We run tightening machines on our own engine and axle lines and repair them ourselves. I need a fixed electric nutrunner spindle that tightens to 127 N m and spins free bolts down at 395 rpm. The last pull is slow and takes about half a second. At the busiest station that is one bolt every 10 seconds, and 400,000 bolts a year. The spindle has to measure the torque itself, because we keep a record for every bolt. Plan on 200 a year, at about 1,800 euros each to build and no more than 4,000 euros of tooling in all.

The closest bolts are 66 mm apart, with a row of spindles side by side. The tool can be 250 mm long overall and weigh 7.5 kg with its leads, so one fitter can change it. It is fixed upright, drive up or down, to a 15 mm plate by four M6 screws on a 70 mm circle, with a 42 mm locating bore. The plate ends 35 mm behind the spindle axis, and the space past that edge is free. Our sockets take a 5/8 inch square, 20 mm long, which must stand clear of the plate. Socket and spring extension weigh about 1 kg.

The cabinets are already there: 200 V three-phase servo drives of 750 W (7 A lasting, 21 A peak) with a resolver input, and a 12 V torque channel. The motor and resolver share a shell-16 bayonet plug; torque uses an 8-pole push-pull plug. There is oil mist about, but nothing may drip from the spindle onto the work. Our fitters should be able to regrease the gears once a year without recalibrating the torque reading.

The designer's answer:

## What the bolt and the row ask for

Heights below are from the underside of the tool, drive up.

- **Torque and speed.** 127.4 N m is needed only in the slow last pull. 395 rpm is for running down.
- **Heat.** Half a second at full torque every 10 s is 127.4 × √(0.5/10) = 28 N m as a lasting load.
- **Width.** At 66 mm centres nothing may stick out sideways, leads included.
- **Recalibration.** The torque sensor and the reducer must stay together while the gears are greased.
- **Tooling.** 4,000 euros rules out casting dies and injection moulds.

## Fitting a long drive into 250 mm

| Layout | Result |
|---|---|
| Motor, reducer, sensor and drive in one line | 188 + 76 + 59.5 + 40.5 = 364 mm: too long |
| Motor beside the reducer, joined by gears below | 221 mm, 60 mm wide: chosen |

The motor axis stands 72 mm behind the output axis. Its near face is then 42 mm from the output axis, 7 mm clear of the plate's edge, so the motor can rise past the plate. The cap ends at 221 mm and the drive at 209 mm. The socket's extension must therefore carry the work past the cap.

## Ratio from a 750 W motor

The motor gives 2.4 N m lasting, 7.2 N m peak and at most 9,100 rpm. Two planetary stages of 1 + 57/21 = 3.714 make 13.8:1. With a 1:1 transfer and an estimated 87% efficiency, that is 7.2 × 13.8 × 0.87 = 86 N m, which is too little.

A 5:3 transfer raises the whole ratio to 22.99. The peak becomes 144 N m, and about 134 with warm magnets. At 395 rpm the motor turns at 9,080 rpm, so a higher ratio would miss the speed.

## Crossing 72 mm inside a 60 mm case

A single 5:3 pair at 72 mm centres needs a wheel of 2 × 72 × 5/8 = 90 mm, wider than the tool. An idler solves this: 21, 62 and 35 teeth of module 0.8 span 33.2 + 38.8 = 72 mm. The idler is 51.2 mm over its tips, and its 53 mm room leaves 3.5 mm of case wall each side.

The pinion is cut on the motor shaft. Its pitch line runs at π × 16.8 mm × 9,080/60 s = 8 m/s, which grease can serve.

## Two stages in one ring

Both stages use a sun of 21 teeth, three planets of 18 and a ring of 57. One broach cuts the ring from end to end, and one module serves every gear, which keeps tool cost down.

The first planets are 8 mm wide, the second 24 mm. The second sun carries about 35 N m, or 35,000/(8.4 × 3) = 1,390 N per planet. Its flanks bear an estimated 1,190 MPa, and 1,600 at the driven end. At 8 mm width the first figure would rise by √3 to 2,060 MPa.

Each second planet loads its 5 mm pin with 2,780 N. Spread over the planet's 24 mm in a 26.2 mm window, with the ends taken as free, that bends it to about 800 MPa. The pins are therefore hardened needle rollers.

## Measuring torque without slip rings

Motor current would include gear friction. A gauged output shaft would need slip rings or a radio link. Instead, the body between the reducer and the machine carries the gauges and stands still. The tool is bolted on by this body alone, so the gearing's reaction passes through it.

The gauged tube is 30 mm outside, 26 mm inside. At 127.4 N m its shear stress is 127,400 × 15/34,660 = 55 MPa, and four 45-degree gauges give about 0.7 mV/V. Two 4 mm spring pins on a 59 mm circle keep the joint to the reducer from slipping; without friction each would take 127,400/59 = 2,160 N. The half-shell covers are screwed at the top only, with 0.5 mm of radial room and soft sealant below, so they carry next to no torque.

Two 6004 bearings hold the output shaft. The front one stands 3 mm proud and is the 42 mm locating pilot. The rear one has contact seals and keeps gear grease off the work. The square starts 20.5 mm above the mounting face, 5.5 mm clear of the 15 mm plate.

## Materials and processes at 200 a year

| Pieces | Material | Process and what it asks |
|---|---|---|
| Transfer case, lower plate | aluminium 6061-T6 | milled; bearing seats and dowel holes in one set-up |
| Case gasket | card (fibre sheet) | cut flat |
| Gears, planets, suns, idler, input and motor shafts | 16MnCr5 | turned, hobbed where toothed, case-hardened; necks below the roots let the hob run out |
| Reducer housing | 42CrMo4 | turned, broached; the ring is open at both ends |
| Carriers | 42CrMo4 | turned, milled, broached; windows open to the side |
| Transducer body, output shaft | 42CrMo4 | turned, hardened, then ground at the seats |
| Thrust bushes; balance ring | phosphor bronze; brass C360 | turned |
| Gauge covers | aluminium 5052-H32 | cut flat, rolled as halves, since a sleeve cannot pass the flanges |
| Amplifier box, foot, lid | aluminium 6061-T6 | milled |
| Motor brackets, resolver cap | aluminium 6061-T6 | turned, then milled |
| Motor frame | aluminium 6063-T6 | extruded; one constant section |
| Tie bolts; resolver clamp | 23MnB4; stainless 304 | headed and thread-rolled; cut from sheet |
| Lead outlets and lids | PA6-GF30 | milled from plate, which saves a mould |
| Amplifier board | FR4 | etched and assembled |

The frame's extrusion die pays because the section includes the corner notches, tie-bolt holes and grooves over 132 mm.

## Holding the motor together

The 54 mm stator is shrunk into the frame with 0.08 mm of interference. At 170 C the frame's bore grows by 54 × 23×10⁻⁶ × 150 = 0.19 mm, so it drops over the core. A thermistor stops the drive at 120 C, where about 0.02 mm of grip is left. Four long tie bolts clamp the frame between its brackets. The notched corners let the four M5 mounting screws, and their driver, pass down beside the motor.

Bought parts include stator, rotor, resolver, ball bearings, needle cages, pins, seals, gauges, connectors and screws.

## Leads that stay out of the row

The motor and resolver leads, 7 mm each, leave the rear face through two clamped and potted outlets. They point away from the drive and join in one wrap to the bayonet plug. The 5.5 mm torque lead leaves below the amplifier box at the front. No lead leaves by a side face, and in a row the torque lead must run back under the case. The earth lug is screwed to bare metal under the lower outlet.

## Assembly and the yearly greasing

1. Build the motor, both planetary stages and the gauged front end separately.
2. Screw the housing to the case with a straight driver through slots in its head.
3. Lower in both greased stages and close the housing with the front end.
4. Fit the motor, then the transfer gears from below, then gasket and plate.

For greasing, the tool is taken out of the row and its lower plate comes off. An angled hex key reaches the housing's four foot screws from the side, in the 66 mm between its flanges. The housing lifts off the case and both stages slide out below, with the sensor still attached.

## Check against the brief

| Target | Verdict |
|---|---|
| 127 N m | not shown yet: about 134 N m warm is 5% over, on an estimated 87% efficiency; if the test gives under 83%, the gears' losses must be cut, since a motor with more torque from the drive's 21 A would turn slower on 200 V and miss 395 rpm |
| 395 rpm | within the motor's rating, with almost nothing to spare: 9,080 of 9,100 rpm; open until its torque at that speed is set against the gears' drag |
| One bolt in 10 s | met by calculation for the pull: 28 N m, against 41 rated and about 45 lasting from the warm motor; heat from the run-down to be tested |
| 400,000 bolts a year | life of the second sun and the ring to be worked out; gear and grease life to be tested |
| Torque measured in the spindle | met; accuracy to be tested |
| 66 mm centres | met: 60 mm wide, with the torque lead led under the case |
| 250 mm, 7.5 kg | met: 221 mm, 6.5 kg with leads |
| Plate, bore, square drive | met: four M6 on 70 mm, 42 mm pilot, 5/8 inch square 20 mm long and 5.5 mm clear of the plate |
| 1 kg socket and extension | met: 10 N along the shaft, held by its collar one way and the circlip the other |
| Cabinet supply and plugs | met on ratings: 200 V, 7 A and 21 A peak, resolver, 12 V amplifier, shell-16 and 8-pole plugs; the cabinets' pin layout is still to be asked for |
| No drips | contact seal fitted; to be tested |
| Oil mist | covers, box, cap and outlets sealed, front bearing only shielded; to be tested |
| Greasing without recalibration | the sensor stays on the reducer; reading after refitting to be tested |
| 1,800 euros; 4,000 euros tooling | not costed; served by the shared broach and module, milled outlets and a single extrusion die; the parts, the die and the broaches for ring, sun socket and spline must be priced before release |

Weak spots that stay open:

- Warm torque reserve is only about 5%.
- The second sun's driven end is the hardest-worked flank. Its 1,600 MPa is above the 1,500 or so that case-hardened steel endures without limit, so its life must be reckoned from the number of pulls; if that is too short, the sun must be renewed at a yearly greasing.
- The ring is left at about 30 HRC so that it can be broached. It bears an estimated 720 MPa and may wear first; if its reckoned life is too short, it must be nitrided after broaching.
- The reading includes the front bearing's drag, so calibration must be done at the square.
- The amplifier lid's screws face sideways. In a row at 66 mm only 33 mm is left between two boxes, so they need an angled driver.

design.py (build123d, millimetres) builds the pieces and their assembly, and ends with product, the parts list, where each made piece names the folder of its shop programs. Its other words: bodies: what moves as one, the first standing still; joins: how the copies of a body hold; joints: a tree, each at 0 in the pose drawn; couples: gears, screws, belts and cables; cables: drawn only; order: each copy with the way it comes from, and how far; show: about six seconds of the product at work; stands: false if it is held, hung or bolted down; mounted: what a wall, door or bench holds; planet: wheels on a carrier; in_place: wound, tied or threaded where it sits; yearly: how many are made in a year; spec: the ratings, loads, sizes and flows of such a product; drives: what moves each axis; tools: tool points with their payload. Part 1 of 3:

FILE: design.py
"""U-type electric nutrunner spindle, 127 N m at 395 rpm: servo motor, 5:3 transfer gears, two planetary stages, reaction transducer."""

from collections import namedtuple
from math import acos, atan2, cos, degrees, dist, pi, radians, sin, tan

from build123d import *


# A turned piece: the height where it starts, its outside and inside as steps (diameter, height where the step ends),
# its grooves (diameter, from, to) and the chamfer of its edges.
Turned = namedtuple("Turned", "start outside inside grooves edge", defaults=((), (), 0.4))
Gear = namedtuple("Gear", "module teeth shift")
Bearing = namedtuple("Bearing", "name bore outer width")
Circlip = namedtuple("Circlip", "groove thickness outer")

# ---- Main sizes
FRAME = 60  # width of case, flanges and motor
CENTRES = 72  # output axis to motor axis
TIP_Z = 209
CAP_TOP_Z = 221
FLANGE_D = 80  # the square flanges' corners are turned
BOLT_CIRCLE = 70
DRIVE_TURN = -30

# ---- Fits and threads
PRESS = 0.01  # bearing and gear seats, k5
TIGHT = 0.02  # holes that grip pins
EASE = 0.01  # ground bores for needles, G6
SHRINK = 0.08  # frame on stator; 0.02 is left when the thermistor stops the motor, and holds 200 N m
SLIP = 0.03  # spigots
FLOAT = 0.1  # beside planets, carriers, keys and circlips
SHAFT_PLAY, STACK_PLAY = 0.3, 0.6  # end play over the transfer bearings, and over the two carriers
LEAD_IN = 0.4
RELIEF_W, RELIEF_DEPTH = 1.5, 0.2  # beside ground shoulders
PITCH = {2: 0.4, 2.5: 0.45, 3: 0.5, 4: 0.7, 5: 0.8, 6: 1, 8: 1, 12: 1.5}
CLEAR = {2.5: 2.9, 3: 3.4, 4: 4.5, 5: 5.5}

# ---- Standard parts
TRANSFER_BEARING = Bearing("6901", 12, 24, 6)
OUTPUT_BEARING = Bearing("6004", 20, 42, 12)  # tight on the shaft, sliding in the body
FRONT_BEARING = Bearing("6804", 20, 32, 7)
REAR_BEARING = Bearing("6001", 12, 28, 8)
OUTPUT_CLIP = Circlip(19, 1.2, 24)  # DIN 471, 20 mm shaft
KEY_W, KEY_L, KEY_DEPTH, KEYWAY_TO = 4, 10, 2.5, 7.8  # DIN 6885
DOWEL_D, DOWEL_L, DOWEL_DEPTH = 4, 12, 7
SEAL_D, SEAL_W = 30, 5

# ---- Transfer case
CASE_L = CENTRES + FRAME
CASE_BEVEL = 2.5
PLATE_H = 9.5
GASKET_T, GASKET_GAP = 0.6, 0.5  # as cut, and as the screws squeeze it
CASE_Z = PLATE_H + GASKET_GAP
DECK_Z = 33
CASE_H = DECK_Z - CASE_Z
CASE_X = CENTRES / 2
PILOT_D, PILOT_H = 50, 3  # of motor and reducer
GEAR_ROOM_W, IDLER_ROOM_D = 33, 53
GEAR_PASSAGE_D, PINION_SINK_H = 30, 3  # over and under the motor's pinion
RING_RELIEF_D, RING_RELIEF_H = 20, 1  # clears the inner rings
PLATE_SCREWS = [(CASE_X + side * x, y) for x, y in ((27, -24.5), (27, 24.5), (60, 0)) for side in (-1, 1)]
DOWELS = [(CASE_X - 48, -24.5), (CASE_X + 42, 24.5)]  # unequal, so that the plate goes on one way only
PLATE_SINK_D, PLATE_SINK_H = 8, 4.4
PLATE_TAP, REDUCER_TAP, MOTOR_TAP = 10, 7.5, 9.7  # depths of thread

# ---- Transfer gears: the pinion is cut on the motor's shaft, and the pitch line runs at 8 m/s at most
PINION, IDLER_WHEEL, TRANSFER = Gear(0.8, 21, 0), Gear(0.8, 62, 0), Gear(0.8, 35, 0)
IDLER_X = TRANSFER.module * (TRANSFER.teeth + IDLER_WHEEL.teeth) / 2
BACKLASH = 0.04  # off each wheel
GEAR_L, GEAR_HUB_D, GEAR_HUB_H = 11, 15.5, 0.5
GEAR_Z = PLATE_H
SHAFT_Z = GEAR_Z - TRANSFER_BEARING.width
GEAR_ROOM_H = GEAR_Z + GEAR_L + SHAFT_PLAY - CASE_Z
CASE_SEAT_H = GEAR_ROOM_H + TRANSFER_BEARING.width
SEAT_D = TRANSFER_BEARING.bore + PRESS
SEAT_L = GEAR_L + 2 * TRANSFER_BEARING.width
TRANSFER_GEAR, IDLER_GEAR = (Turned(0, [(GEAR_HUB_D, GEAR_HUB_H), (gear.module * (gear.teeth + 2), GEAR_L - GEAR_HUB_H), (GEAR_HUB_D, GEAR_L)],
                                    [(TRANSFER_BEARING.bore, GEAR_L)], edge=0.2) for gear in (TRANSFER, IDLER_WHEEL))
IDLER_SHAFT = Turned(0, [(SEAT_D, SEAT_L)])

# ---- Planetary stages: at full torque the second sun's flanks bear 1,190 MPa, 1,600 at its driven end, and the ring's 720
SUN, PLANET, RING = Gear(0.8, 21, 0), Gear(0.8, 18, 0), Gear(0.8, 57, 0)
SPLINE = Gear(0.8, 24, 0)
PLANETS = 3
STAGE_RATIO = 1 + RING.teeth / SUN.teeth
ORBIT = SUN.module * (SUN.teeth + PLANET.teeth) / 2
SUN_D, PLANET_D, PINION_D = (gear.module * (gear.teeth + 2 + 2 * gear.shift) for gear in (SUN, PLANET, PINION))
RING_BORE, RING_ROOT_D = 44.2, 47.6
PIN_D, NEEDLE_D, CAGE_L = 5, 1.5, 8  # needle cage K5x8x8
PLANET_BORE = PIN_D + 2 * NEEDLE_D + EASE
WASHER_D, WASHER_T = 10, 1
FIRST_W, SECOND_W = CAGE_L, 3 * CAGE_L
FIRST_PLANET, SECOND_PLANET = (Turned(0, [(PLANET_D, width)], [(PLANET_BORE, width)], edge=0.3) for width in (FIRST_W, SECOND_W))
BUSH_D, BUSH_BORE, BUSH_FLANGE_D = 22, 19.2, 31
BUSH_HUB_H, BUSH_T, BUSH_PILOT_H = 3, 2, 3
THRUST_BUSH = Turned(-BUSH_HUB_H, [(BUSH_D + 2 * TIGHT, 0), (BUSH_FLANGE_D, BUSH_T), (BUSH_D - FLOAT, BUSH_T + BUSH_PILOT_H)],
                     [(BUSH_BORE, BUSH_T + BUSH_PILOT_H)], edge=0.3)
CARRIER_D, CARRIER_HUB_D, CHEEK = 43, 41, 6.5
WINDOW_W, WINDOW_R, WINDOW_FLOOR = 18.5, 3.25, 3.5
FIRST_WINDOW, SECOND_WINDOW = (width + 2 * (WASHER_T + FLOAT) for width in (FIRST_W, SECOND_W))
FIRST_H, SECOND_H = 27, 43
FIRST_PIN_L, SECOND_PIN_L = 25.8, 39.8
KNOCK_OUT_D = 5.2  # behind the second pins: the dummy pins leave by it, and a punch reaches them
FIRST_Z = DECK_Z - PILOT_H + BUSH_T + FLOAT
SECOND_Z = FIRST_Z + FIRST_H + FLOAT + BUSH_T
BUSH_SINK = BUSH_PILOT_H + 0.3
SUN_STUB_D, SUN_SOCKET_BORE = 17.6, 16
SPLINE_D, SPLINE_BORE, SPLINE_L = 20.4, 18.1, 12
BROACH_WAY_D = 21  # the spline's broach passes right through the second carrier
TIP_GAP = 0.2  # on diameter, over the teeth in a socket
FIRST_CARRIER = Turned(0, [(CARRIER_D, FIRST_H)],
                       [(BUSH_D, BUSH_SINK), (BUSH_BORE, CHEEK + FIRST_WINDOW), (SUN_SOCKET_BORE, FIRST_H - BUSH_SINK), (BUSH_D, FIRST_H)])
SUN_Z = FIRST_Z + CHEEK + FIRST_WINDOW
SUN_L = SECOND_Z + CHEEK + SECOND_WINDOW - SUN_Z
SECOND_SUN = Turned(0, [(SUN_STUB_D, FIRST_Z + FIRST_H - BUSH_SINK - SUN_Z), (SUN_D, SUN_L)], edge=0.3)
INPUT_L = SUN_Z - 0.5 - SHAFT_Z
FIRST_SUN_W = FIRST_W + 1.5
HOB_NECK_D = 14.4  # lies under the roots of the first sun and of the pinion
INPUT_SHAFT = Turned(0, [(SEAT_D, SEAT_L), (HOB_NECK_D, INPUT_L - FIRST_SUN_W), (SUN_D, INPUT_L)],
                     grooves=[(SEAT_D - 2 * RELIEF_DEPTH, SEAT_L - RELIEF_W, SEAT_L)], edge=0.3)

# ---- Reducer housing
HOUSING_H, HOUSING_D, HOUSING_FILLET = 76, 53, 1
HOUSING_FOOT_W, HOUSING_FOOT_D, HOUSING_FOOT_H, HOUSING_FOOT_CIRCLE = 54, 75, 4, 63
HOUSING_HEAD_H = 6
DRIVER_SLOT_W = 4  # from the head's screw holes inward: lets a straight driver down to the foot's screws
SPIGOT_D, SPIGOT_H = 49.5, 4
REACTION_PIN_D, REACTION_PIN_L, REACTION_DEPTH = 4, 8, 4.3  # pass the ring's torque to the transducer without slip
REACTION_CIRCLE, REACTION_ANGLE = 59, 30
HOUSING = Turned(0.3 - PILOT_H, [(PILOT_D - SLIP, 0), (HOUSING_FOOT_D, HOUSING_FOOT_H), (HOUSING_D, HOUSING_H - HOUSING_HEAD_H), (FLANGE_D, HOUSING_H)],
                 [(RING_BORE, HOUSING_H - SPIGOT_H - 1), (SPIGOT_D, HOUSING_H)])
HOUSING_ROOTS = [(HOUSING_D, height, HOUSING_FILLET) for height in (HOUSING_FOOT_H, HOUSING_H - HOUSING_HEAD_H)]

# ---- Transducer, heights from its lower flange
BODY_Z = DECK_Z + HOUSING_H
BODY_H, BODY_FOOT_H, BODY_HEAD_H = 59.5, 6.5, 6
COLLAR_D, COLLAR_H, COLLAR_FILLET = 58, 15.5, 0.8
COVER_D, COVER_T = 53, 1.5
COVER_BORE = COVER_D - 2 * COVER_T
COVER_FROM, COVER_TO, SEAM_W, SEAM_ANGLE = 19, 48.5, 2.5, 6.5
COVER_GAP = 0.5  # the covers' lower ends are free, so that they carry no torque
TUBE_D, TUBE_BORE, TUBE_FROM, TUBE_TO, TUBE_FILLET = 30, 26, 26.5, 40.5, 1.5  # the gauged section
BEARING_PROUD = 3  # the front bearing is the mounting pilot
FRONT_SEAT = BODY_H + BEARING_PROUD - OUTPUT_BEARING.width
REAR_SEAT = 23
OUTPUT_SEAT_D = OUTPUT_BEARING.outer  # H7: the outer rings slide
SEAT_RELIEF_D, SEAT_RELIEF_H = 36, 0.8
BODY = Turned(-SPIGOT_H,
              [(SPIGOT_D - SLIP, 0), (FLANGE_D, BODY_FOOT_H), (COLLAR_D, COLLAR_H), (COVER_D, COVER_FROM - SEAM_W), (COVER_BORE - 2 * COVER_GAP, TUBE_FROM),
               (TUBE_D, TUBE_TO), (COVER_BORE, COVER_TO + SEAM_W), (COVER_D, BODY_H - BODY_HEAD_H), (FLANGE_D, BODY_H)],
              [(CARRIER_D + 1, REAR_SEAT - OUTPUT_BEARING.width - 1), (OUTPUT_SEAT_D, REAR_SEAT), (SEAT_RELIEF_D, REAR_SEAT + SEAT_RELIEF_H),
               (TUBE_BORE, FRONT_SEAT - SEAT_RELIEF_H), (SEAT_RELIEF_D, FRONT_SEAT), (OUTPUT_SEAT_D, BODY_H)])
BODY_ROOTS = [(TUBE_D, TUBE_FROM, TUBE_FILLET), (TUBE_D, TUBE_TO, TUBE_FILLET), (COLLAR_D, BODY_FOOT_H, COLLAR_FILLET)]
COVER_SCREW_Z, COVER_SCREW_ANGLES, COVER_TAP = 45, (45, 135, 225, 315), 6
GAUGE_Z, GAUGE_ANGLES = (TUBE_FROM + TUBE_TO) / 2, (45, 135, 225, 315)  # their grids lean left and right in turn
GAUGE_COAT_T = 1.5
LABEL_T, RATING_ANGLE, CALIBRATION_ANGLE = 0.15, 205, -27

# ---- Output shaft, heights from its inner end
SQUARE, SQUARE_L, SQUARE_LEAD_IN, CROSS_HOLE_D = 15.8, 20, 1, 5  # 5/8 inch drive, ISO 1174
CENTRE_HOLE_D = 3
OUTPUT_Z = SUN_Z + SUN_L + STACK_PLAY + 2 * FLOAT
OUTPUT_L = TIP_Z - OUTPUT_Z
JOURNAL_D = OUTPUT_BEARING.bore + PRESS
SHOULDER = BODY_Z + REAR_SEAT - OUTPUT_BEARING.width - OUTPUT_Z
CLIP_AT = BODY_Z + BODY_H + BEARING_PROUD - OUTPUT_Z
OUTPUT_COLLAR_H = 2
OUTPUT_SHAFT = Turned(0, [(SPLINE_D, SPLINE_L), (17, SHOULDER - OUTPUT_COLLAR_H), (24, SHOULDER), (JOURNAL_D, CLIP_AT), (OUTPUT_BEARING.bore - FLOAT, OUTPUT_L)],
                      grooves=[(JOURNAL_D - 2 * RELIEF_DEPTH, SHOULDER, SHOULDER + RELIEF_W), (OUTPUT_CLIP.groove, CLIP_AT, CLIP_AT + OUTPUT_CLIP.thickness + FLOAT)])
SECOND_L = OUTPUT_Z + SHOULDER - OUTPUT_COLLAR_H - STACK_PLAY - SECOND_Z
SPLINE_FROM = OUTPUT_Z + FLOAT - SECOND_Z
SECOND_CARRIER = Turned(0, [(CARRIER_D, SECOND_H), (CARRIER_HUB_D, SECOND_L)], [(BUSH_D, BUSH_SINK), (BROACH_WAY_D, SPLINE_FROM), (SPLINE_BORE, SECOND_L)])

# ---- Amplifier box: x toward the front, y up, z from its floor to its lid
BOX_X, BOX_Z = -33, 139
BOX_W, BOX_H, BOX_T, BOX_R = 33, 44, 21, 3
BOX_FLOOR, BOX_LEDGE, ROOM_R = 3.5, 0.7, 3.5
ROOM_W, ROOM_H, ROOM_Y = 29, 36, 1
LID_T, LID_WALL, LID_FLOOR, LID_PLAY = 7.5, 4, 1.5, 0.1
LID_W, LID_H, LID_R = ROOM_W - 2 * LID_PLAY, ROOM_H - 2 * LID_PLAY, ROOM_R - LID_PLAY
LID_HOLLOW_H, LID_HOLLOW_Y = 15, 8  # over the gauge lead's loop
LID_CORD, LID_GROOVE_AT, LID_GROOVE_W, LID_GROOVE_DEPTH = 1, 1, 1.4, 0.7  # its O-ring is squeezed by a fifth
PRY_D, PRY_UNDER_D, PRY_LIP, PRY_H, PRY_Y = 7, 9.5, 1, 1.5, -6  # a nail or a blade hooks under this lip and draws the lid
LID_SCREW_Y, LID_SCREW_Z, LID_TAP = 11.5, BOX_T - 4.5, 6.5
SEALING_WASHER_T = 0.5
GLAND_Z, GLAND_THREAD = 10.5, 12
TRIMMER_X = 8  # a screw closes the hole for the zero trimmer's driver
FOOT_W, FOOT_H, FOOT_Z = 18, 28, 143
FOOT_SCREW_X, FOOT_SCREW_Y, BOX_SCREW_Y = 4.2, 10, -9  # from the foot's middle
FOOT_SINK_D, FOOT_SINK_H, FOOT_TAP = 6, 3.3, 6.5
GAUGE_HOLE_D, COVER_PASSAGE_D = 7, 7.5  # pass the gauge lead's plug, and are then stopped by its bush
GAUGE_LEAD_D = 1.6
FOOT_SCREW_ANGLE, FOOT_CLEAR_D = degrees(2 * FOOT_SCREW_X / (COVER_D - COVER_T)), 4  # where they pass the cover
FOOT_Y = FOOT_Z - BOX_Z
BOARD_W, BOARD_H, BOARD_T, BOARD_R, BOARD_Y = 26, 32, 1.6, 2, 1.3
BOARD_SCREWS, BOARD_HOLE_D = [(-9.3, 12.3), (9.3, -12.3)], 2.7
PASSAGE_W, PASSAGE_L, PASSAGE_R = 3.6, 6, 1  # lets the gauge lead's plug through the board
SPACER_H, BOARD_WASHER_T = 3, 0.5
GAUGE_SOCKET_Y, SIGNAL_SOCKET_Y = 12.7, -10.5  # on the board
BOARD_Z = BOX_FLOOR + SPACER_H

# ---- Motor
FRONT_H, FRONT_CORNER_H = 7.5, 5.5
MOTOR_FRAME_Z, MOTOR_FRAME_L = DECK_Z + FRONT_H, 132
REAR_Z, REAR_H = MOTOR_FRAME_Z + MOTOR_FRAME_L, 8
NOTCH, NOTCH_DEEP, NOTCH_R, RIB_R = 18.5, 23, 1.5, 0.6  # the corners give way to the mounting screws
STEP_R = 5.5  # the cutter's radius in the brackets' notches and beside the cap's pad
FLUTES, FLUTE_DEPTH = [(3.3, 4.8), (6.3, 8.2), (10.2, 12.3)], 0.8
TIE_CIRCLE, TIE_ANGLE, TIE_SINK_H, TIE_SINK_R = 61, 30, 4, 3.25
TIE_HEAD_D, TIE_HEAD_H, TIE_KEY, TIE_SOCKET_H = 5, 2.2, 2, 1.2
TIE_L, TIE_WIRE_D, TIE_THREAD_L = 142, 2.7, 10
STATOR_D, STATOR_BORE, STATOR_L, STATOR_Z, END_TURN_H = 54, 32, 96, 57, 9
STATOR_SLOTS, ROTOR_D, ROTOR_BORE, ROTOR_POLES = 12, 31, 20, 8
END_TURN_CIRCLE, END_TURN_W, THERMISTOR_ANGLE = 41, 8, -50
REGISTER_D, FRONT_SPIGOT_H, REAR_SPIGOT_H = 53, 5.5, 4
FRONT_WEB = 4
MOTOR_FRAME_BORE = [(REGISTER_D, STATOR_Z - MOTOR_FRAME_Z), (STATOR_D - SHRINK, MOTOR_FRAME_L)]
FRONT_BRACKET = Turned(0.3 - PILOT_H, [(PILOT_D - SLIP, 0), (FLANGE_D, FRONT_H), (REGISTER_D - SLIP, FRONT_H + FRONT_SPIGOT_H)],
                       [(SEAL_D, FRONT_WEB - 1.5), (27, FRONT_WEB), (FRONT_BEARING.outer, FRONT_H + FRONT_SPIGOT_H)])
REAR_BEARING_Z = REAR_Z - REAR_SPIGOT_H
WAVE_GAP, WAVE_FREE = 1.5, 2.2  # the wave washer, fitted and free
REAR_COLLAR_H = 0.8  # bears on the inner ring alone
BALANCE_L = REAR_BEARING_Z - REAR_COLLAR_H - STATOR_Z - STATOR_L
BALANCE_RING = Turned(0, [(29, BALANCE_L)], [(ROTOR_BORE, BALANCE_L)])  # backs the magnets and is drilled to balance the rotor
RESOLVER_Z, RESOLVER_D, RESOLVER_H, RESOLVER_BORE = 189, 37, 16, 9.5  # size 15
RESOLVER_RIM_H, RESOLVER_BACK_D = 8, 33
CAP_D, CAP_WALL, CAP_R, CAP_PLAY = 52, 2, 4, 0.15
CAP_BORE = CAP_D - 2 * CAP_WALL
CAP_Z = REAR_Z + REAR_H
CAP_H = CAP_TOP_Z - CAP_Z
RESOLVER_PROUD = 0.2  # of the neck, so that the clamp bears on it
NECK_H = RESOLVER_Z + RESOLVER_RIM_H - RESOLVER_PROUD - REAR_Z
CAP_RING_BORE, CAP_CORD, CAP_GROOVE_AT, CAP_GROOVE_W = 45, 1.5, REAR_H + 7.4, 2.1  # an O-ring above the cap's screws
REAR_BOSS_D, REAR_BOSS_H = 48, 1  # the spigot's end is stepped back behind the outlet's nose
REAR_BRACKET = Turned(-REAR_SPIGOT_H, [(REAR_BOSS_D, REAR_BOSS_H - REAR_SPIGOT_H), (STATOR_D - SHRINK - SLIP, 0), (71, REAR_H), (CAP_BORE - CAP_PLAY, NECK_H)],
                      [(REAR_BEARING.outer, REAR_BEARING.width + WAVE_GAP - REAR_SPIGOT_H), (20, REAR_H), (RESOLVER_BACK_D, RESOLVER_Z - REAR_Z), (RESOLVER_D, NECK_H)],
                      [(CAP_BORE - 2 * 0.8 * CAP_CORD, CAP_GROOVE_AT, CAP_GROOVE_AT + CAP_GROOVE_W)])
CLAMP_D, CLAMP_BORE, CLAMP_T, CLAMP_CIRCLE, CLAMP_ANGLE, CLAMP_TAP = 47.5, 33.4, 1, 42.5, 60, 5.5
CAP_SCREW_Z, CAP_SCREW_ANGLES = 5, (-80, 100)
CAP_ROOF, CAP_INSIDE_R = 2.5, 2
PAD_X, PAD_W, PAD_FROM, PAD_TO = 26.5, 25, 10.5, 35.5
MOTOR_SHAFT_Z, PINION_W = GEAR_Z - 1, 12
MOTOR_JOURNAL_D = FRONT_BEARING.bore + PRESS
SEAL_TRACK, FRONT_SHOULDER, ROTOR_SHOULDER, REAR_SHOULDER, RESOLVER_SHOULDER = (
    z - MOTOR_SHAFT_Z for z in (DECK_Z - PILOT_H, DECK_Z + FRONT_WEB + FRONT_BEARING.width, STATOR_Z, REAR_BEARING_Z, RESOLVER_Z))
NUT_THREAD, NUT_AT = 8, RESOLVER_SHOULDER + RESOLVER_H
MOTOR_SHAFT_L = NUT_AT + 11
MOTOR_SHAFT = Turned(0, [(PINION_D, PINION_W), (HOB_NECK_D, SEAL_TRACK), (MOTOR_JOURNAL_D, FRONT_SHOULDER), (23, ROTOR_SHOULDER),
                         (ROTOR_BORE - SLIP, REAR_SHOULDER - REAR_COLLAR_H), (16, REAR_SHOULDER),
                         (SEAT_D, RESOLVER_SHOULDER), (RESOLVER_BORE - SLIP, NUT_AT - 2), (NUT_THREAD, MOTOR_SHAFT_L)],
                     grooves=[(MOTOR_JOURNAL_D - 2 * RELIEF_DEPTH, FRONT_SHOULDER - RELIEF_W, FRONT_SHOULDER),
                              (SEAT_D - 2 * RELIEF_DEPTH, REAR_SHOULDER, REAR_SHOULDER + RELIEF_W), (6.5, NUT_AT - 2, NUT_AT)])

# ---- Lead outlets: y up, z away from the motor
OUTLET_W, OUTLET_H, OUTLET_T, OUTLET_R = 20, 21, 9, 2
OUTLET_RIM, OUTLET_RIM_T = 1.5, 2
OUTLET_LID_T, OUTLET_LID_SEAT, OUTLET_NOTCH_W = 3, 1.2, 5.5
OUTLET_SCREW_X = 7
LEAD_D, JACKET_Y = 7, -3  # the jacket ends there
WIRE_HOLE_D, WIRE_HOLE_X, WIRE_HOLE_Y = 6, -3.5, 5.5
EARTH_X, LUG_SLOT_W = 4.5, 4  # the earth screw goes into the frame beside the wire hole, under the outlet
LUG_ANGLE = degrees(atan2(-WIRE_HOLE_Y, -EARTH_X))
GRIP_Y, GRIP_DEPTH, GRIP_RIB_W, GRIP_GROOVE_W = -7, 1, 1.5, 4  # the lid's rib kinks the jacket into a groove across the channel
CHANNEL_H = 6.2  # the lid squeezes the lead to this
LEAD_Z = OUTLET_T - CHANNEL_H / 2
NOSE_D, NOSE_L = 8, 4.2  # locates the outlet and lines the wires' hole
RESOLVER_OUTLET_Z, POWER_OUTLET_Z = 203.5, 159.5

# ---- Leads and plugs
WRAP_D, SIGNAL_D = 13, 5.5
CORE_D, CORE_CIRCLE, PAIRS_D, BUNDLE_GAP = 1.6, 3, 5, 5  # the motor's cores and the resolver's pairs lie side by side in the wrap
MOTOR_PLUG_L, BOOT_FROM, BOOT_TO = 47, 35, 83
SIGNAL_PLUG_L, BUSHING_L = 51, 19
SIGNAL_PLUG_SCREWS, SIGNAL_PLUG_SEAT = [(x, z) for x in (-8.3, 8.3) for z in (32.5, 46)], 4

DOWN = (Align.CENTER, Align.CENTER, Align.MAX)
UP = (Align.CENTER, Align.CENTER, Align.MIN)


# ---------------------------------------------------------------- Outlines and features


def polar(radius, angle):
    return radius * cos(radians(angle)), radius * sin(radians(angle))


def circle_of(diameter, count=4, first=45):
    return [polar(diameter / 2, first + 360 * k / count) for k in range(count)]


def chamfered(start, steps, edge, side):
    """Corners (radius, height) along a stepped outside (side 1) or inside (side -1), with every open edge chamfered."""
    points, low = [], start
    for k, (diameter, high) in enumerate(steps):
        radius = diameter / 2
        drops = [side * (diameter - steps[n][0]) / 2 if 0 <= n < len(steps) else 2 * edge for n in (k - 1, k + 1)]
        below, above = (max(drop, 0) if drop <= edge else min(edge, drop / 2) for drop in drops)
        points += [(radius - side * below, low), (radius, low + below), (radius, high - above), (radius - side * above, high)]
        low = high
    return [p for p, before in zip(points, [None] + points) if before is None or dist(p, before) > 1e-6]


def half_section(piece, roots=()):
    """Half the section of a turned piece; roots are inside corners to round, each (diameter, height, radius)."""
    outside = chamfered(piece.start, piece.outside, piece.edge, 1)
    inside = chamfered(piece.start, piece.inside, piece.edge, -1) if piece.inside else [(0, piece.start), (0, outside[-1][1])]
    with BuildSketch(Plane.XZ) as section:
        Polygon(*outside, *reversed(inside), align=None)
        for diameter, height, radius in roots:
            fillet([v for v in section.vertices() if dist((v.X, v.Y), (diameter / 2, height)) < 1e-6], radius)
        for diameter, low, high in piece.grooves:
            with Locations((diameter / 2, low)):
                Rectangle(diameter, high - low, align=Align.MIN, mode=Mode.SUBTRACT)
    return section.sketch


def flank(gear, radius, backlash):
    """Half the angle that a 20 degree involute tooth spans at this radius."""
    pitch_r, pressure = gear.module * gear.teeth / 2, radians(20)
    angle = acos(min(pitch_r * cos(pressure) / radius, 1))
    thickness = gear.module * (pi / 2 + 2 * gear.shift * tan(pressure)) - backlash
    return degrees(thickness / (2 * pitch_r) + tan(pressure) - pressure - tan(angle) + angle)


def toothed(gear, tip_d, root_d, backlash):
    """Outline of an involute wheel with a tooth on +x."""
    tip, root = tip_d / 2, root_d / 2
    foot = max(root, gear.module * gear.teeth * cos(radians(20)) / 2)
    step = 360 / gear.teeth
    with BuildLine() as tooth:
        for side in (-1, 1):
            ThreePointArc(*(polar(r, side * flank(gear, r, backlash)) for r in (foot, (3 * foot + 2 * tip) / 5, tip)))
            if foot > root:
                Line(*(polar(r, side * flank(gear, foot, backlash)) for r in (root, foot)))
        ThreePointArc(*(polar(tip, side * flank(gear, tip, backlash)) for side in (-1, 0, 1)))
        ThreePointArc(*(polar(root, step / 2 + side * (step / 2 - flank(gear, foot, backlash))) for side in (-1, 0, 1)))
    wheel = Face(Wire([edge.rotate(Axis.Z, k * step) for k in range(gear.teeth) for edge in tooth.edges()]))
    return wheel if wheel.normal_at().Z > 0 else -wheel


def tooth_gaps(gear, height):
    """What the hob takes away, drawn at this height."""
    pitch_d = gear.module * (gear.teeth + 2 * gear.shift)
    wheel = toothed(gear, pitch_d + 2.2 * gear.module, pitch_d - 2.5 * gear.module, BACKLASH)
    with BuildSketch(Plane.XY.offset(height)) as gaps:
        Circle(pitch_d / 2 + 2 * gear.module)
        add(wheel, mode=Mode.SUBTRACT)
    return gaps.sketch


def ring_teeth():
    return Rot(Z=180 / RING.teeth) * toothed(RING, RING_ROOT_D, RING_BORE - TIP_GAP, -BACKLASH)


def sun_socket():
    return toothed(SUN, SUN_STUB_D + TIP_GAP, SUN_SOCKET_BORE - 0.02, 0)


def spline_socket():
    return toothed(SPLINE, SPLINE_D + TIP_GAP, SPLINE_BORE - TIP_GAP, 0)


def case_outline():
    with BuildSketch() as outline:
        with Locations((CASE_X, 0)):
            Rectangle(CASE_L, FRAME)
        chamfer(outline.vertices(), CASE_BEVEL)
    return outline.sketch


def gear_room():
    with BuildSketch() as room:
        with Locations((CASE_X, 0)):
            SlotCenterToCenter(CENTRES, GEAR_ROOM_W)
        with Locations((IDLER_X, 0)):
            Circle(IDLER_ROOM_D / 2)
    return room.sketch


def motor_outline(radius):
    """The motor's square with its four notched corners."""
    quarter = [(FRAME / 2, NOTCH), (NOTCH_DEEP, NOTCH), (NOTCH, NOTCH_DEEP), (NOTCH, FRAME / 2)]
    with BuildSketch() as outline:
        Polygon(*(Vector(corner).rotate(Axis.Z, turn) for turn in (0, 90, 180, 270) for corner in quarter), align=None)
        ribs, notches = ([v for v in outline.vertices() if abs(max(abs(v.X), abs(v.Y)) - reach) < 1e-6] for reach in (FRAME / 2, NOTCH_DEEP))
        fillet(notches, radius)
        fillet([v for v in outline.vertices() if any(dist(tuple(v), tuple(rib)) < 1e-6 for rib in ribs)], RIB_R)
    return outline.sketch


def motor_frame_section():
    """The extruded section: fluted on three faces, plain under the power outlet."""
    with BuildSketch() as section:
        add(motor_outline(NOTCH_R))
        with PolarLocations(FRAME / 2, 3, 90, 270):
            for near, far in FLUTES:
                with Locations((0, (near + far) / 2), (0, -(near + far) / 2)):
                    RectangleRounded(2 * FLUTE_DEPTH, far - near, 0.4, mode=Mode.SUBTRACT)
        with Locations(circle_of(TIE_CIRCLE, first=TIE_ANGLE)):
            Circle(CLEAR[3] / 2, mode=Mode.SUBTRACT)
    return section.sketch


def cap_outline():
    """The cap with the pad for its outlet."""
    with BuildSketch() as outline:
        Circle(CAP_D / 2)
        Rectangle(PAD_X, PAD_W, align=(Align.MIN, Align.CENTER))
        fillet(outline.vertices().filter_by_position(Axis.X, CAP_D / 4, PAD_X - 1), STEP_R)
    return outline.sketch


def foot_section():
    with BuildSketch() as section:
        Rectangle(FOOT_W, -BOX_X / 2, align=(Align.CENTER, Align.MIN))
        with Locations((0, -BOX_X)):
            Circle(COVER_D / 2, mode=Mode.SUBTRACT)
    return section.sketch


def lid_outline(inset=0):
    with BuildSketch() as outline:
        RectangleRounded(LID_W - 2 * inset, LID_H - 2 * inset, LID_R - inset)
    return outline.sketch


def outlet_room():
    """The lead's channel, and the room across its head where the cores turn."""
    with BuildSketch() as room:
        SlotCenterPoint((0, -OUTLET_H / 2), (0, WIRE_HOLE_Y), LEAD_D)
        with Locations(((WIRE_HOLE_X + EARTH_X) / 2, WIRE_HOLE_Y)):
            SlotCenterToCenter(EARTH_X - WIRE_HOLE_X, LEAD_D)
    return room.sketch


def earth_well():
    """Open to the frame, for the earth screw and its lug."""
    with BuildSketch() as well:
        with Locations((EARTH_X, WIRE_HOLE_Y)):
            Circle(LEAD_D / 2)
        SlotCenterPoint((EARTH_X / 2, WIRE_HOLE_Y / 2), (0, 0), LUG_SLOT_W)
    return well.sketch


def grip_rib():
    with BuildSketch() as rib:
        with Locations((0, GRIP_Y)):
            RectangleRounded(LEAD_D - 1, GRIP_RIB_W, 0.5)
    return rib.sketch


def outlet_lid_top():
    with BuildSketch() as top:
        RectangleRounded(OUTLET_W, OUTLET_H, OUTLET_R)
        with PolarLocations(OUTLET_W / 2, 2):
            SlotCenterToCenter(OUTLET_W - 2 * OUTLET_SCREW_X, OUTLET_NOTCH_W, mode=Mode.SUBTRACT)
    return top.sketch


def radial(angle, radius, height, across=0):
    """A place on a cylinder, with z pointing outward and y up."""
    return Rot(0, 0, angle) * Location(Plane((radius, across, height), x_dir=(0, 1, 0), z_dir=(1, 0, 0)))


def drilled(diameter, depth):
    Cylinder(diameter / 2, depth, align=DOWN, mode=Mode.SUBTRACT)


def seat(diameter, depth):
    """A bore with a lead-in."""
    drilled(diameter, depth)
    Cone(diameter / 2, diameter / 2 + LEAD_IN, LEAD_IN, align=DOWN, mode=Mode.SUBTRACT)


def tapped(size, depth):
    """A blind thread, drilled two pitches further."""
    drilled(size, depth)
    drilled(size - PITCH[size], depth + 2 * PITCH[size])


def reamed(diameter, depth):
    """A blind pin hole, drilled a millimetre further."""
    seat(diameter, depth)
    drilled(round(diameter - 0.2, 1), depth + 1)


def centre_hole(height):
    with Locations((0, 0, height)):
        Cone(0, CENTRE_HOLE_D / 2, CENTRE_HOLE_D / 2 / tan(radians(30)), align=DOWN, mode=Mode.SUBTRACT)


def key_seat(height):
    with BuildSketch(Plane.YZ.offset(TRANSFER_BEARING.bore / 2 - KEY_DEPTH)) as slot:
        with Locations((0, height)):
            SlotOverall(KEY_L + FLOAT, KEY_W, rotation=90)
    return slot.sketch


def planet_windows(height):
    with BuildSketch(*(Plane(radial(360 * k / PLANETS, WINDOW_FLOOR, CHEEK + height / 2)) for k in range(PLANETS))) as windows:
        RectangleRounded(WINDOW_W, height, WINDOW_R)
    return windows.sketch


def below(height=0):
    """A workplane on a face that looks down; x keeps its way."""
    return Location((0, 0, height), (180, 0, 0))


def from_below(points, height=0):
    return [Pos(x, y) * below(height) for x, y in points]


def from_above(points, height):
    return [Pos(x, y, height) for x, y in points]


# ---------------------------------------------------------------- Transfer case


def make_transfer_case():
    with BuildPart() as case:
        extrude(case_outline(), CASE_H)
        extrude(gear_room(), GEAR_ROOM_H, mode=Mode.SUBTRACT)
        with Locations(from_below([(0, 0), (IDLER_X, 0)], GEAR_ROOM_H)):
            seat(TRANSFER_BEARING.outer, CASE_SEAT_H - GEAR_ROOM_H)
        with Locations(from_below([(IDLER_X, 0)], CASE_SEAT_H)):
            drilled(RING_RELIEF_D, RING_RELIEF_H)
        with Locations(from_above([(0, 0), (CENTRES, 0)], CASE_H)):
            seat(PILOT_D, PILOT_H)
        with Locations((0, 0, CASE_H - PILOT_H)):
            seat(BUSH_D, CASE_H)
        with Locations((CENTRES, 0, CASE_H)):
            drilled(GEAR_PASSAGE_D, CASE_H)
        with Locations(from_above(circle_of(HOUSING_FOOT_CIRCLE), CASE_H)):
            tapped(4, REDUCER_TAP)
        with Locations((CENTRES, 0)), Locations(from_above(circle_of(BOLT_CIRCLE), CASE_H)):
            tapped(5, MOTOR_TAP)
        with Locations(from_below(PLATE_SCREWS)):
            tapped(4, PLATE_TAP)
        with Locations(from_below(DOWELS)):
            reamed(DOWEL_D - TIGHT, DOWEL_DEPTH)
    return case.part


def make_lower_plate():
    with BuildPart() as plate:
        extrude(case_outline(), PLATE_H)
        with Locations(from_above([(0, 0), (IDLER_X, 0)], PLATE_H)):
            seat(TRANSFER_BEARING.outer, TRANSFER_BEARING.width)
        with Locations((CENTRES, 0, PLATE_H)):
            drilled(GEAR_PASSAGE_D, PINION_SINK_H)
        with Locations(from_above([(0, 0), (IDLER_X, 0)], SHAFT_Z)):
            drilled(RING_RELIEF_D, RING_RELIEF_H)
        with Locations(from_below(PLATE_SCREWS)):
            drilled(CLEAR[4], PLATE_H)
            drilled(PLATE_SINK_D, PLATE_SINK_H)
        with Locations(from_above(DOWELS, PLATE_H)):
            seat(DOWEL_D + 0.02, PLATE_H)
    return plate.part


def make_case_gasket():
    with BuildPart() as gasket:
        with BuildSketch():
            add(case_outline())
            add(gear_room(), mode=Mode.SUBTRACT)
            with Locations(PLATE_SCREWS + DOWELS):
                Circle(CLEAR[4] / 2, mode=Mode.SUBTRACT)
        extrude(amount=GASKET_T)
    return gasket.part


def make_transfer_gear():
    with BuildPart() as gear:
        revolve(half_section(TRANSFER_GEAR), Axis.Z)
        extrude(tooth_gaps(TRANSFER, 0), GEAR_L, mode=Mode.SUBTRACT)
        Box(KEYWAY_TO, KEY_W, GEAR_L, align=(Align.MIN, Align.CENTER, Align.MIN), mode=Mode.SUBTRACT)
    return gear.part


def make_idler_gear():
    with BuildPart() as gear:
        revolve(half_section(IDLER_GEAR), Axis.Z)
        extrude(tooth_gaps(IDLER_WHEEL, 0), GEAR_L, mode=Mode.SUBTRACT)
        Box(KEYWAY_TO, KEY_W, GEAR_L, align=(Align.MIN, Align.CENTER, Align.MIN), mode=Mode.SUBTRACT)
    return gear.part


def make_idler_shaft():
    with BuildPart() as shaft:
        revolve(half_section(IDLER_SHAFT), Axis.Z)
        extrude(key_seat(SEAT_L / 2), KEY_W, mode=Mode.SUBTRACT)
    return shaft.part


def make_input_shaft():
    with BuildPart() as shaft:
        revolve(half_section(INPUT_SHAFT), Axis.Z)
        extrude(key_seat(SEAT_L / 2), KEY_W, mode=Mode.SUBTRACT)
        extrude(tooth_gaps(SUN, INPUT_L - FIRST_SUN_W), FIRST_SUN_W, mode=Mode.SUBTRACT)
    return shaft.part


# ---------------------------------------------------------------- Reducer


REACTION_PINS = circle_of(REACTION_CIRCLE, 2, REACTION_ANGLE)


def make_reducer_housing():
    with BuildPart() as housing:
        revolve(half_section(HOUSING, HOUSING_ROOTS), Axis.Z)
        for width, low, height in ((HOUSING_FOOT_W, 0, HOUSING_FOOT_H + HOUSING_FILLET), (FRAME, HOUSING_H - HOUSING_HEAD_H, HOUSING_HEAD_H)):
            with BuildSketch(Plane.XY.offset(low)):
                Circle(FLANGE_D)
                Rectangle(width, width, mode=Mode.SUBTRACT)
            extrude(amount=height, mode=Mode.SUBTRACT)
        with Locations(from_above(circle_of(HOUSING_FOOT_CIRCLE), HOUSING_FOOT_H)):
            drilled(CLEAR[4], HOUSING_FOOT_H)
        with Locations(from_above(circle_of(BOLT_CIRCLE), HOUSING_H)):
            drilled(CLEAR[5], HOUSING_HEAD_H)
        with BuildSketch(Plane.XY.offset(HOUSING_H)):
            with PolarLocations((BOLT_CIRCLE + HOUSING_FOOT_CIRCLE) / 4, 4, 45):
                SlotCenterToCenter((BOLT_CIRCLE - HOUSING_FOOT_CIRCLE) / 2, DRIVER_SLOT_W)
        extrude(amount=-HOUSING_HEAD_H, mode=Mode.SUBTRACT)
        with Locations(from_above(REACTION_PINS, HOUSING_H)):
            drilled(REACTION_PIN_D, REACTION_DEPTH)
        extrude(ring_teeth(), HOUSING_H, both=True, mode=Mode.SUBTRACT)
    return housing.part


def make_thrust_bush():
    with BuildPart() as bush:
        revolve(half_section(THRUST_BUSH), Axis.Z)
    return bush.part


def make_first_carrier():
    with BuildPart() as carrier:
        revolve(half_section(FIRST_CARRIER), Axis.Z)
        for window in planet_windows(FIRST_WINDOW).faces():
            extrude(window, CARRIER_D / 2, mode=Mode.SUBTRACT)
        with Locations(from_below(circle_of(2 * ORBIT, PLANETS, 0))):
            seat(PIN_D - TIGHT, FIRST_H)
        extrude(sun_socket(), FIRST_H, mode=Mode.SUBTRACT)
    return carrier.part


def make_second_carrier():
    with BuildPart() as carrier:
        revolve(half_section(SECOND_CARRIER), Axis.Z)
        for window in planet_windows(SECOND_WINDOW).faces():
            extrude(window, CARRIER_D / 2, mode=Mode.SUBTRACT)
        with Locations(from_below(circle_of(2 * ORBIT, PLANETS, 0))):
            seat(PIN_D - TIGHT, SECOND_L)
        with Locations(from_above(circle_of(2 * ORBIT, PLANETS, 0), SECOND_L)):
            drilled(KNOCK_OUT_D, SECOND_L - SECOND_PIN_L)
        extrude(spline_socket(), SECOND_L, mode=Mode.SUBTRACT)
    return carrier.part


def make_first_planet():
    with BuildPart() as planet:
        revolve(half_section(FIRST_PLANET), Axis.Z)
        extrude(tooth_gaps(PLANET, 0), FIRST_W, mode=Mode.SUBTRACT)
    return planet.part


def make_second_planet():
    with BuildPart() as planet:
        revolve(half_section(SECOND_PLANET), Axis.Z)
        extrude(tooth_gaps(PLANET, 0), SECOND_W, mode=Mode.SUBTRACT)
    return planet.part


def make_second_sun():
    with BuildPart() as sun:
        revolve(half_section(SECOND_SUN), Axis.Z)
        extrude(tooth_gaps(SUN, 0), SUN_L, mode=Mode.SUBTRACT)
    return sun.part


# ---------------------------------------------------------------- Transducer and output


def make_transducer_body():
    with BuildPart() as body:
        revolve(half_section(BODY, BODY_ROOTS), Axis.Z)
        Box(FRAME, FRAME, 3 * BODY_H, mode=Mode.INTERSECT)
        with Locations(from_above(circle_of(BOLT_CIRCLE), BODY_H)):  # mounting flange, four M6
            drilled(6, BODY_HEAD_H)
        with Locations(from_below(circle_of(BOLT_CIRCLE))):
            drilled(5, BODY_FOOT_H)
        with Locations(from_below(REACTION_PINS)):
            drilled(REACTION_PIN_D, REACTION_DEPTH)
        with Locations([radial(angle, COVER_BORE / 2, COVER_SCREW_Z) for angle in COVER_SCREW_ANGLES]):
            tapped(2.5, COVER_TAP)
        with Locations([radial(180, COVER_BORE / 2, FOOT_Z + FOOT_SCREW_Y - BODY_Z, side * FOOT_SCREW_X) for side in (-1, 1)]):
            tapped(3, FOOT_TAP)
    return body.part


def make_output_shaft():
    with BuildPart() as shaft:
        revolve(half_section(OUTPUT_SHAFT), Axis.Z)
        extrude(tooth_gaps(SPLINE, 0), SPLINE_L, mode=Mode.SUBTRACT)
        with BuildSketch(Plane.XY.offset(OUTPUT_L)):
            Circle(SQUARE)
            Rectangle(SQUARE, SQUARE, mode=Mode.SUBTRACT)
        extrude(amount=-SQUARE_L, mode=Mode.SUBTRACT)
        with Locations([radial(angle, SQUARE / 2, OUTPUT_L) for angle in range(0, 360, 90)]):
            Box(SQUARE, 2 ** 0.5 * SQUARE_LEAD_IN, 2 ** 0.5 * SQUARE_LEAD_IN, rotation=(45, 0, 0), mode=Mode.SUBTRACT)
        with Locations(radial(0, SQUARE / 2, OUTPUT_L - SQUARE_L / 2)):
            drilled(CROSS_HOLE_D, SQUARE)
        centre_hole(OUTPUT_L)
    return shaft.part


def shell_section(bore, thickness, low, high):
    with BuildSketch(Plane.XZ) as section:
        with Locations((bore / 2, low)):
            Rectangle(thickness, high - low, align=Align.MIN)
    return section.sketch


def make_gauge_cover():
    with BuildPart() as cover:
        revolve(Rot(Z=SEAM_ANGLE / 2 - 90) * shell_section(COVER_BORE, COVER_T, 0, COVER_TO - COVER_FROM), Axis.Z, 180 - SEAM_ANGLE)
        with Locations([radial(side * COVER_SCREW_ANGLES[0], COVER_D / 2, COVER_SCREW_Z - COVER_FROM) for side in (-1, 1)]):
            drilled(CLEAR[2.5], 2 * COVER_T)
    return cover.part


def make_box_side_cover():
    level = FOOT_Z - BODY_Z - COVER_FROM
    with BuildPart() as cover:
        add(make_gauge_cover())
        with Locations([radial(side * FOOT_SCREW_ANGLE, COVER_D / 2, level + FOOT_SCREW_Y) for side in (-1, 1)]):
            drilled(FOOT_CLEAR_D, 2 * COVER_T)
        with Locations(radial(0, COVER_D / 2, level)):
            drilled(COVER_PASSAGE_D, 2 * COVER_T)
    return cover.part


# ---------------------------------------------------------------- Amplifier box


def make_box_foot():
    """Upright: its flat back on y = 0, its hollow toward +y."""
    with BuildPart() as foot:
        extrude(foot_section(), FOOT_H / 2, both=True)
        with Locations([radial(-90, 0, FOOT_SCREW_Y, side * FOOT_SCREW_X) for side in (-1, 1)]):
            drilled(CLEAR[3], FOOT_W)
            drilled(FOOT_SINK_D, FOOT_SINK_H)
        with Locations([radial(-90, 0, BOX_SCREW_Y, side * FOOT_SCREW_X) for side in (-1, 1)]):
            drilled(3, FOOT_W)
        with Locations(radial(-90, 0, 0)):
            drilled(GAUGE_HOLE_D, FOOT_W)
    return foot.part


LID_SCREWS = [Location((side * BOX_W / 2, y, LID_SCREW_Z), (0, side * 90, 0)) for side in (1, -1) for y in (-LID_SCREW_Y, LID_SCREW_Y)]
LID_THREADS = [Pos(0, -ROOM_Y, -BOX_T) * place * Pos(Z=(LID_W - BOX_W) / 2) for place in LID_SCREWS]
GLAND_SEAT = Location((0, -BOX_H / 2, GLAND_Z), (90, 0, 0))
TRIMMER_SEAT = Location((TRIMMER_X, BOX_H / 2, GLAND_Z), (-90, 0, 0))
BOX_SCREWS = [(side * FOOT_SCREW_X, FOOT_Y + BOX_SCREW_Y) for side in (-1, 1)]
BOARD_POSTS = [(x, BOARD_Y + y) for x, y in BOARD_SCREWS]


def make_amplifier_box():
    with BuildPart() as box:
        Box(BOX_W, BOX_H, BOX_T, align=UP)
        fillet(box.edges().filter_by(Axis.X).group_by(Axis.Z)[0], BOX_R)
        for ledge, floor in ((0, BOX_T - LID_T), (BOX_LEDGE, BOX_FLOOR)):
            with BuildSketch(Plane.XY.offset(floor)):
                with Locations((0, ROOM_Y)):
                    RectangleRounded(ROOM_W - 2 * ledge, ROOM_H - 2 * ledge, ROOM_R)
            extrude(amount=BOX_T, mode=Mode.SUBTRACT)
        chamfer(box.faces().sort_by(Axis.Z)[-1].inner_wires()[0].edges(), LEAD_IN)
        for points, diameter in ((BOX_SCREWS, CLEAR[3]), (BOARD_POSTS, 2.5), ([(0, FOOT_Y)], GAUGE_HOLE_D)):
            with Locations(from_above(points, BOX_FLOOR)):
                drilled(diameter, BOX_FLOOR)
        for places, diameter in ((LID_SCREWS, CLEAR[3]), (GLAND_SEAT, GLAND_THREAD), (TRIMMER_SEAT, 3)):
            with Locations(places):
                drilled(diameter, 2 * ROOM_R)
    return box.part


def make_box_lid():
    """A plug that lies flush in the box, sealed by an O-ring outside its screws; its outer face is at z = 0."""
    with BuildPart() as lid:
        extrude(lid_outline(), -LID_T)
        with BuildSketch(Plane.XY.offset(-LID_GROOVE_AT)):
            Circle(LID_H)
            add(lid_outline(LID_GROOVE_DEPTH), mode=Mode.SUBTRACT)
        extrude(amount=-LID_GROOVE_W, mode=Mode.SUBTRACT)
        with BuildSketch(Plane.XY.offset(-LID_FLOOR)):
            with Locations((0, LID_HOLLOW_Y)):
                RectangleRounded(LID_W - 2 * LID_WALL, LID_HOLLOW_H, ROOM_R)
        extrude(amount=-LID_T, mode=Mode.SUBTRACT)
        for diameter, top, depth in ((PRY_D, 0, PRY_LIP), (PRY_UNDER_D, -PRY_LIP, PRY_H)):
            with Locations((0, PRY_Y, top)):
                drilled(diameter, depth)
        with Locations(LID_THREADS):
            tapped(3, LID_TAP)
    return lid.part


def make_amplifier_board():
    with BuildPart() as board:
        with BuildSketch():
            RectangleRounded(BOARD_W, BOARD_H, BOARD_R)
            with Locations(BOARD_SCREWS):
                Circle(BOARD_HOLE_D / 2, mode=Mode.SUBTRACT)
            with Locations((0, FOOT_Y - BOARD_Y)):
                RectangleRounded(PASSAGE_W, PASSAGE_L, PASSAGE_R, mode=Mode.SUBTRACT)
        extrude(amount=BOARD_T)
    return board.part


# ---------------------------------------------------------------- Motor


def outlet_holes(reach, height):
    """The wire hole and the two threads under a lead outlet."""
    with Locations(radial(0, reach, height + WIRE_HOLE_Y, WIRE_HOLE_X)):
        drilled(NOSE_D + 2 * FLOAT, OUTLET_T)
    with Locations([radial(0, reach, height, side * OUTLET_SCREW_X) for side in (-1, 1)]):
        drilled(2.5, OUTLET_T)


def make_motor_frame():
    with BuildPart() as frame:
        extrude(motor_frame_section(), MOTOR_FRAME_L)
        with BuildSketch(Plane.XZ):
            Polygon((0, 0), *chamfered(0, MOTOR_FRAME_BORE, LEAD_IN, -1), (0, MOTOR_FRAME_L), align=None)
        revolve(axis=Axis.Z, mode=Mode.SUBTRACT)
        outlet_holes(FRAME / 2, POWER_OUTLET_Z - MOTOR_FRAME_Z)
        with Locations(radial(0, FRAME / 2, POWER_OUTLET_Z - MOTOR_FRAME_Z + WIRE_HOLE_Y, EARTH_X)):
            drilled(3, OUTLET_T)
    return frame.part


def make_front_bracket():
    with BuildPart() as bracket:
        revolve(half_section(FRONT_BRACKET), Axis.Z)
        Box(FRAME, FRAME, FRAME, mode=Mode.INTERSECT)
        with BuildSketch(Plane.XY.offset(FRONT_CORNER_H)):
            Circle(FLANGE_D)
            add(motor_outline(STEP_R), mode=Mode.SUBTRACT)
        extrude(amount=FRONT_H, mode=Mode.SUBTRACT)
        with Locations(from_below(circle_of(BOLT_CIRCLE))):
            drilled(CLEAR[5], FRONT_H)
        with Locations(from_below(circle_of(TIE_CIRCLE, first=TIE_ANGLE))):
            drilled(3, FRONT_H)
    return bracket.part

def tie_recess():
    """The open pocket for the head of the tie screw on the +x rib."""
    with BuildSketch() as pocket:
        with Locations(Vector(polar(TIE_CIRCLE / 2, TIE_ANGLE)) - Vector(TIE_SINK_R, TIE_SINK_R)):
            RectangleRounded(4 * TIE_SINK_R, 3 * TIE_SINK_R, TIE_SINK_R, align=Align.MIN)
    return pocket.sketch


def make_rear_bracket():
    with BuildPart() as bracket:
        revolve(half_section(REAR_BRACKET), Axis.Z)
        extrude(motor_outline(STEP_R), FRAME, both=True, mode=Mode.INTERSECT)
        with BuildSketch(Plane.XY.offset(REAR_H)):
            with PolarLocations(0, 4):
                add(tie_recess())
        extrude(amount=-TIE_SINK_H, mode=Mode.SUBTRACT)
        with Locations(from_below(circle_of(TIE_CIRCLE, first=TIE_ANGLE))):
            drilled(CLEAR[3], REAR_H)
        with Locations(from_above(circle_of(CLAMP_CIRCLE, 3, CLAMP_ANGLE), NECK_H)):
            tapped(2.5, CLAMP_TAP)
        with Locations([radial(angle, CAP_BORE / 2, REAR_H + CAP_SCREW_Z) for angle in CAP_SCREW_ANGLES]):
            drilled(3, CAP_BORE / 4)
    return bracket.part


def make_motor_shaft():
    with BuildPart() as shaft:
        revolve(half_section(MOTOR_SHAFT), Axis.Z)
        extrude(tooth_gaps(PINION, 0), PINION_W, mode=Mode.SUBTRACT)
        centre_hole(MOTOR_SHAFT_L)
    return shaft.part


def make_balance_ring():
    with BuildPart() as ring:
        revolve(half_section(BALANCE_RING), Axis.Z)
    return ring.part


def make_tie_bolt():
    """Headed from wire, with a rolled M3 thread; the head bears on z = 0."""
    with BuildPart() as bolt:
        Cylinder(TIE_HEAD_D / 2, TIE_HEAD_H, align=UP)
        Cylinder(TIE_WIRE_D / 2, TIE_L, align=DOWN)
        with Locations((0, 0, -TIE_L)):
            Cylinder(3 / 2, TIE_THREAD_L, align=UP)
        with BuildSketch(Plane.XY.offset(TIE_HEAD_H)):
            RegularPolygon(TIE_KEY / 2, 6, major_radius=False)
        extrude(amount=-TIE_SOCKET_H, mode=Mode.SUBTRACT)
        with Locations((0, 0, TIE_HEAD_H - TIE_SOCKET_H)):
            Cone(0, TIE_KEY / 2, TIE_KEY / 2 / tan(radians(59)), align=DOWN, mode=Mode.SUBTRACT)
    return bolt.part


def make_resolver_clamp():
    with BuildPart() as clamp:
        with BuildSketch():
            Circle(CLAMP_D / 2)
            Circle(CLAMP_BORE / 2, mode=Mode.SUBTRACT)
            with Locations(circle_of(CLAMP_CIRCLE, 3, CLAMP_ANGLE)):
                Circle(BOARD_HOLE_D / 2, mode=Mode.SUBTRACT)
        extrude(amount=CLAMP_T)
    return clamp.part


def make_resolver_cap():
    with BuildPart() as cap:
        Cylinder(CAP_D / 2, CAP_H, align=UP)
        fillet(cap.edges().sort_by(Axis.Z)[-1], CAP_R)
        extrude(Pos(Z=PAD_FROM) * cap_outline(), PAD_TO - PAD_FROM)
        with BuildSketch(Plane.XZ) as room:
            Polygon((0, 0), (CAP_BORE / 2 + LEAD_IN, 0), (CAP_BORE / 2, LEAD_IN), (CAP_BORE / 2, CAP_H - CAP_ROOF), (0, CAP_H - CAP_ROOF), align=None)
            fillet(room.vertices().group_by(Axis.Y)[-1].sort_by(Axis.X)[-1], CAP_INSIDE_R)
        revolve(axis=Axis.Z, mode=Mode.SUBTRACT)
        with Locations([radial(angle, CAP_D / 2, CAP_SCREW_Z) for angle in CAP_SCREW_ANGLES]):
            drilled(CLEAR[3], 2 * CAP_WALL)
        outlet_holes(PAD_X, RESOLVER_OUTLET_Z - CAP_Z)
    return cap.part


OUTLET_SCREWS = [(-OUTLET_SCREW_X, 0), (OUTLET_SCREW_X, 0)]
EARTH_SEAT = Location((EARTH_X, WIRE_HOLE_Y, 0), (0, 0, LUG_ANGLE))


def make_lead_outlet():
    with BuildPart() as outlet:
        for rim, height in ((OUTLET_RIM, OUTLET_RIM_T), (0, OUTLET_T)):
            with BuildSketch():
                RectangleRounded(OUTLET_W + 2 * rim, OUTLET_H + 2 * rim, OUTLET_R + rim)
            extrude(amount=height)
        extrude(Pos(Z=OUTLET_T - CHANNEL_H) * outlet_room(), OUTLET_T, mode=Mode.SUBTRACT)
        extrude(earth_well(), OUTLET_T, mode=Mode.SUBTRACT)
        with BuildSketch(Plane.XY.offset(OUTLET_T - CHANNEL_H)):
            with Locations((0, GRIP_Y)):
                SlotOverall(LEAD_D, GRIP_GROOVE_W)
        extrude(amount=-GRIP_DEPTH, mode=Mode.SUBTRACT)
        with Locations((WIRE_HOLE_X, WIRE_HOLE_Y)):
            Cylinder(NOSE_D / 2, NOSE_L, align=DOWN)
        for points, diameter in (([(WIRE_HOLE_X, WIRE_HOLE_Y)], WIRE_HOLE_D), (OUTLET_SCREWS, CLEAR[2.5])):
            with Locations(from_above(points, OUTLET_T)):
                drilled(diameter, OUTLET_T + NOSE_L)
    return outlet.part


def make_outlet_lid():
    with BuildPart() as lid:
        with BuildSketch():
            RectangleRounded(OUTLET_W, OUTLET_H, OUTLET_R)
        extrude(amount=OUTLET_LID_SEAT)
        extrude(outlet_lid_top(), OUTLET_LID_T)
        extrude(grip_rib(), -GRIP_DEPTH)
        with Locations(from_below(OUTLET_SCREWS)):
            drilled(CLEAR[2.5], OUTLET_LID_T)
    return lid.part


# ---------------------------------------------------------------- Bought parts


def make_ring(bore, outer, height):
    with BuildPart() as ring:
        revolve(shell_section(bore, (outer - bore) / 2, 0, height), Axis.Z)
    return ring.part


def make_inner_ring(bearing):
    return make_ring(bearing.bore, bearing.bore + 0.32 * (bearing.outer - bearing.bore), bearing.width)


def make_outer_ring(bearing):
    """With the balls and both shields."""
    span = bearing.outer - bearing.bore
    with BuildPart() as ring:
        add(make_ring(bearing.bore + 0.32 * span + 0.6, bearing.outer, bearing.width))
        with Locations(below(), Pos(Z=bearing.width)):
            drilled(bearing.outer - 0.25 * span, 0.3)
    return ring.part


def make_pilot_ring():
    """The front bearing's outer ring, with its rounded corners and the crimped rim of its shield."""
    with BuildPart() as ring:
        add(make_outer_ring(OUTPUT_BEARING))
        fillet(ring.edges().filter_by(GeomType.CIRCLE).group_by(SortBy.RADIUS)[-1], 0.6)
        revolve(shell_section(33.5, 0.7, OUTPUT_BEARING.width - 0.6, OUTPUT_BEARING.width), Axis.Z, mode=Mode.SUBTRACT)
    return ring.part


def make_cap_ring():
    with BuildPart() as ring:
        Torus((CAP_RING_BORE + CAP_CORD) / 2, CAP_CORD / 2)
    return ring.part


def make_lid_ring():
    """Stretched round the lid."""
    path = lid_outline(LID_GROOVE_DEPTH / 2 - LID_PLAY / 2).wire()
    with BuildPart() as ring:
        with BuildSketch(Plane(path @ 0, z_dir=path % 0)):
            Circle(LID_CORD / 2)
        sweep(path=path)
    return ring.part


def make_cap_screw(size, length):
    head_d, key = {2.5: (4.5, 2), 3: (5.5, 2.5), 4: (7, 3), 5: (8.5, 4)}[size]
    with BuildPart() as screw:
        Cylinder(head_d / 2, size, align=UP)
        chamfer(screw.edges().sort_by(Axis.Z)[-1], size / 10)
        Cylinder(size / 2, length, align=DOWN)
        chamfer(screw.edges().sort_by(Axis.Z)[0], 0.12 * size)
        with BuildSketch(Plane.XY.offset(size)):
            RegularPolygon(key / 2, 6, major_radius=False)
        extrude(amount=-0.55 * size, mode=Mode.SUBTRACT)
    return screw.part
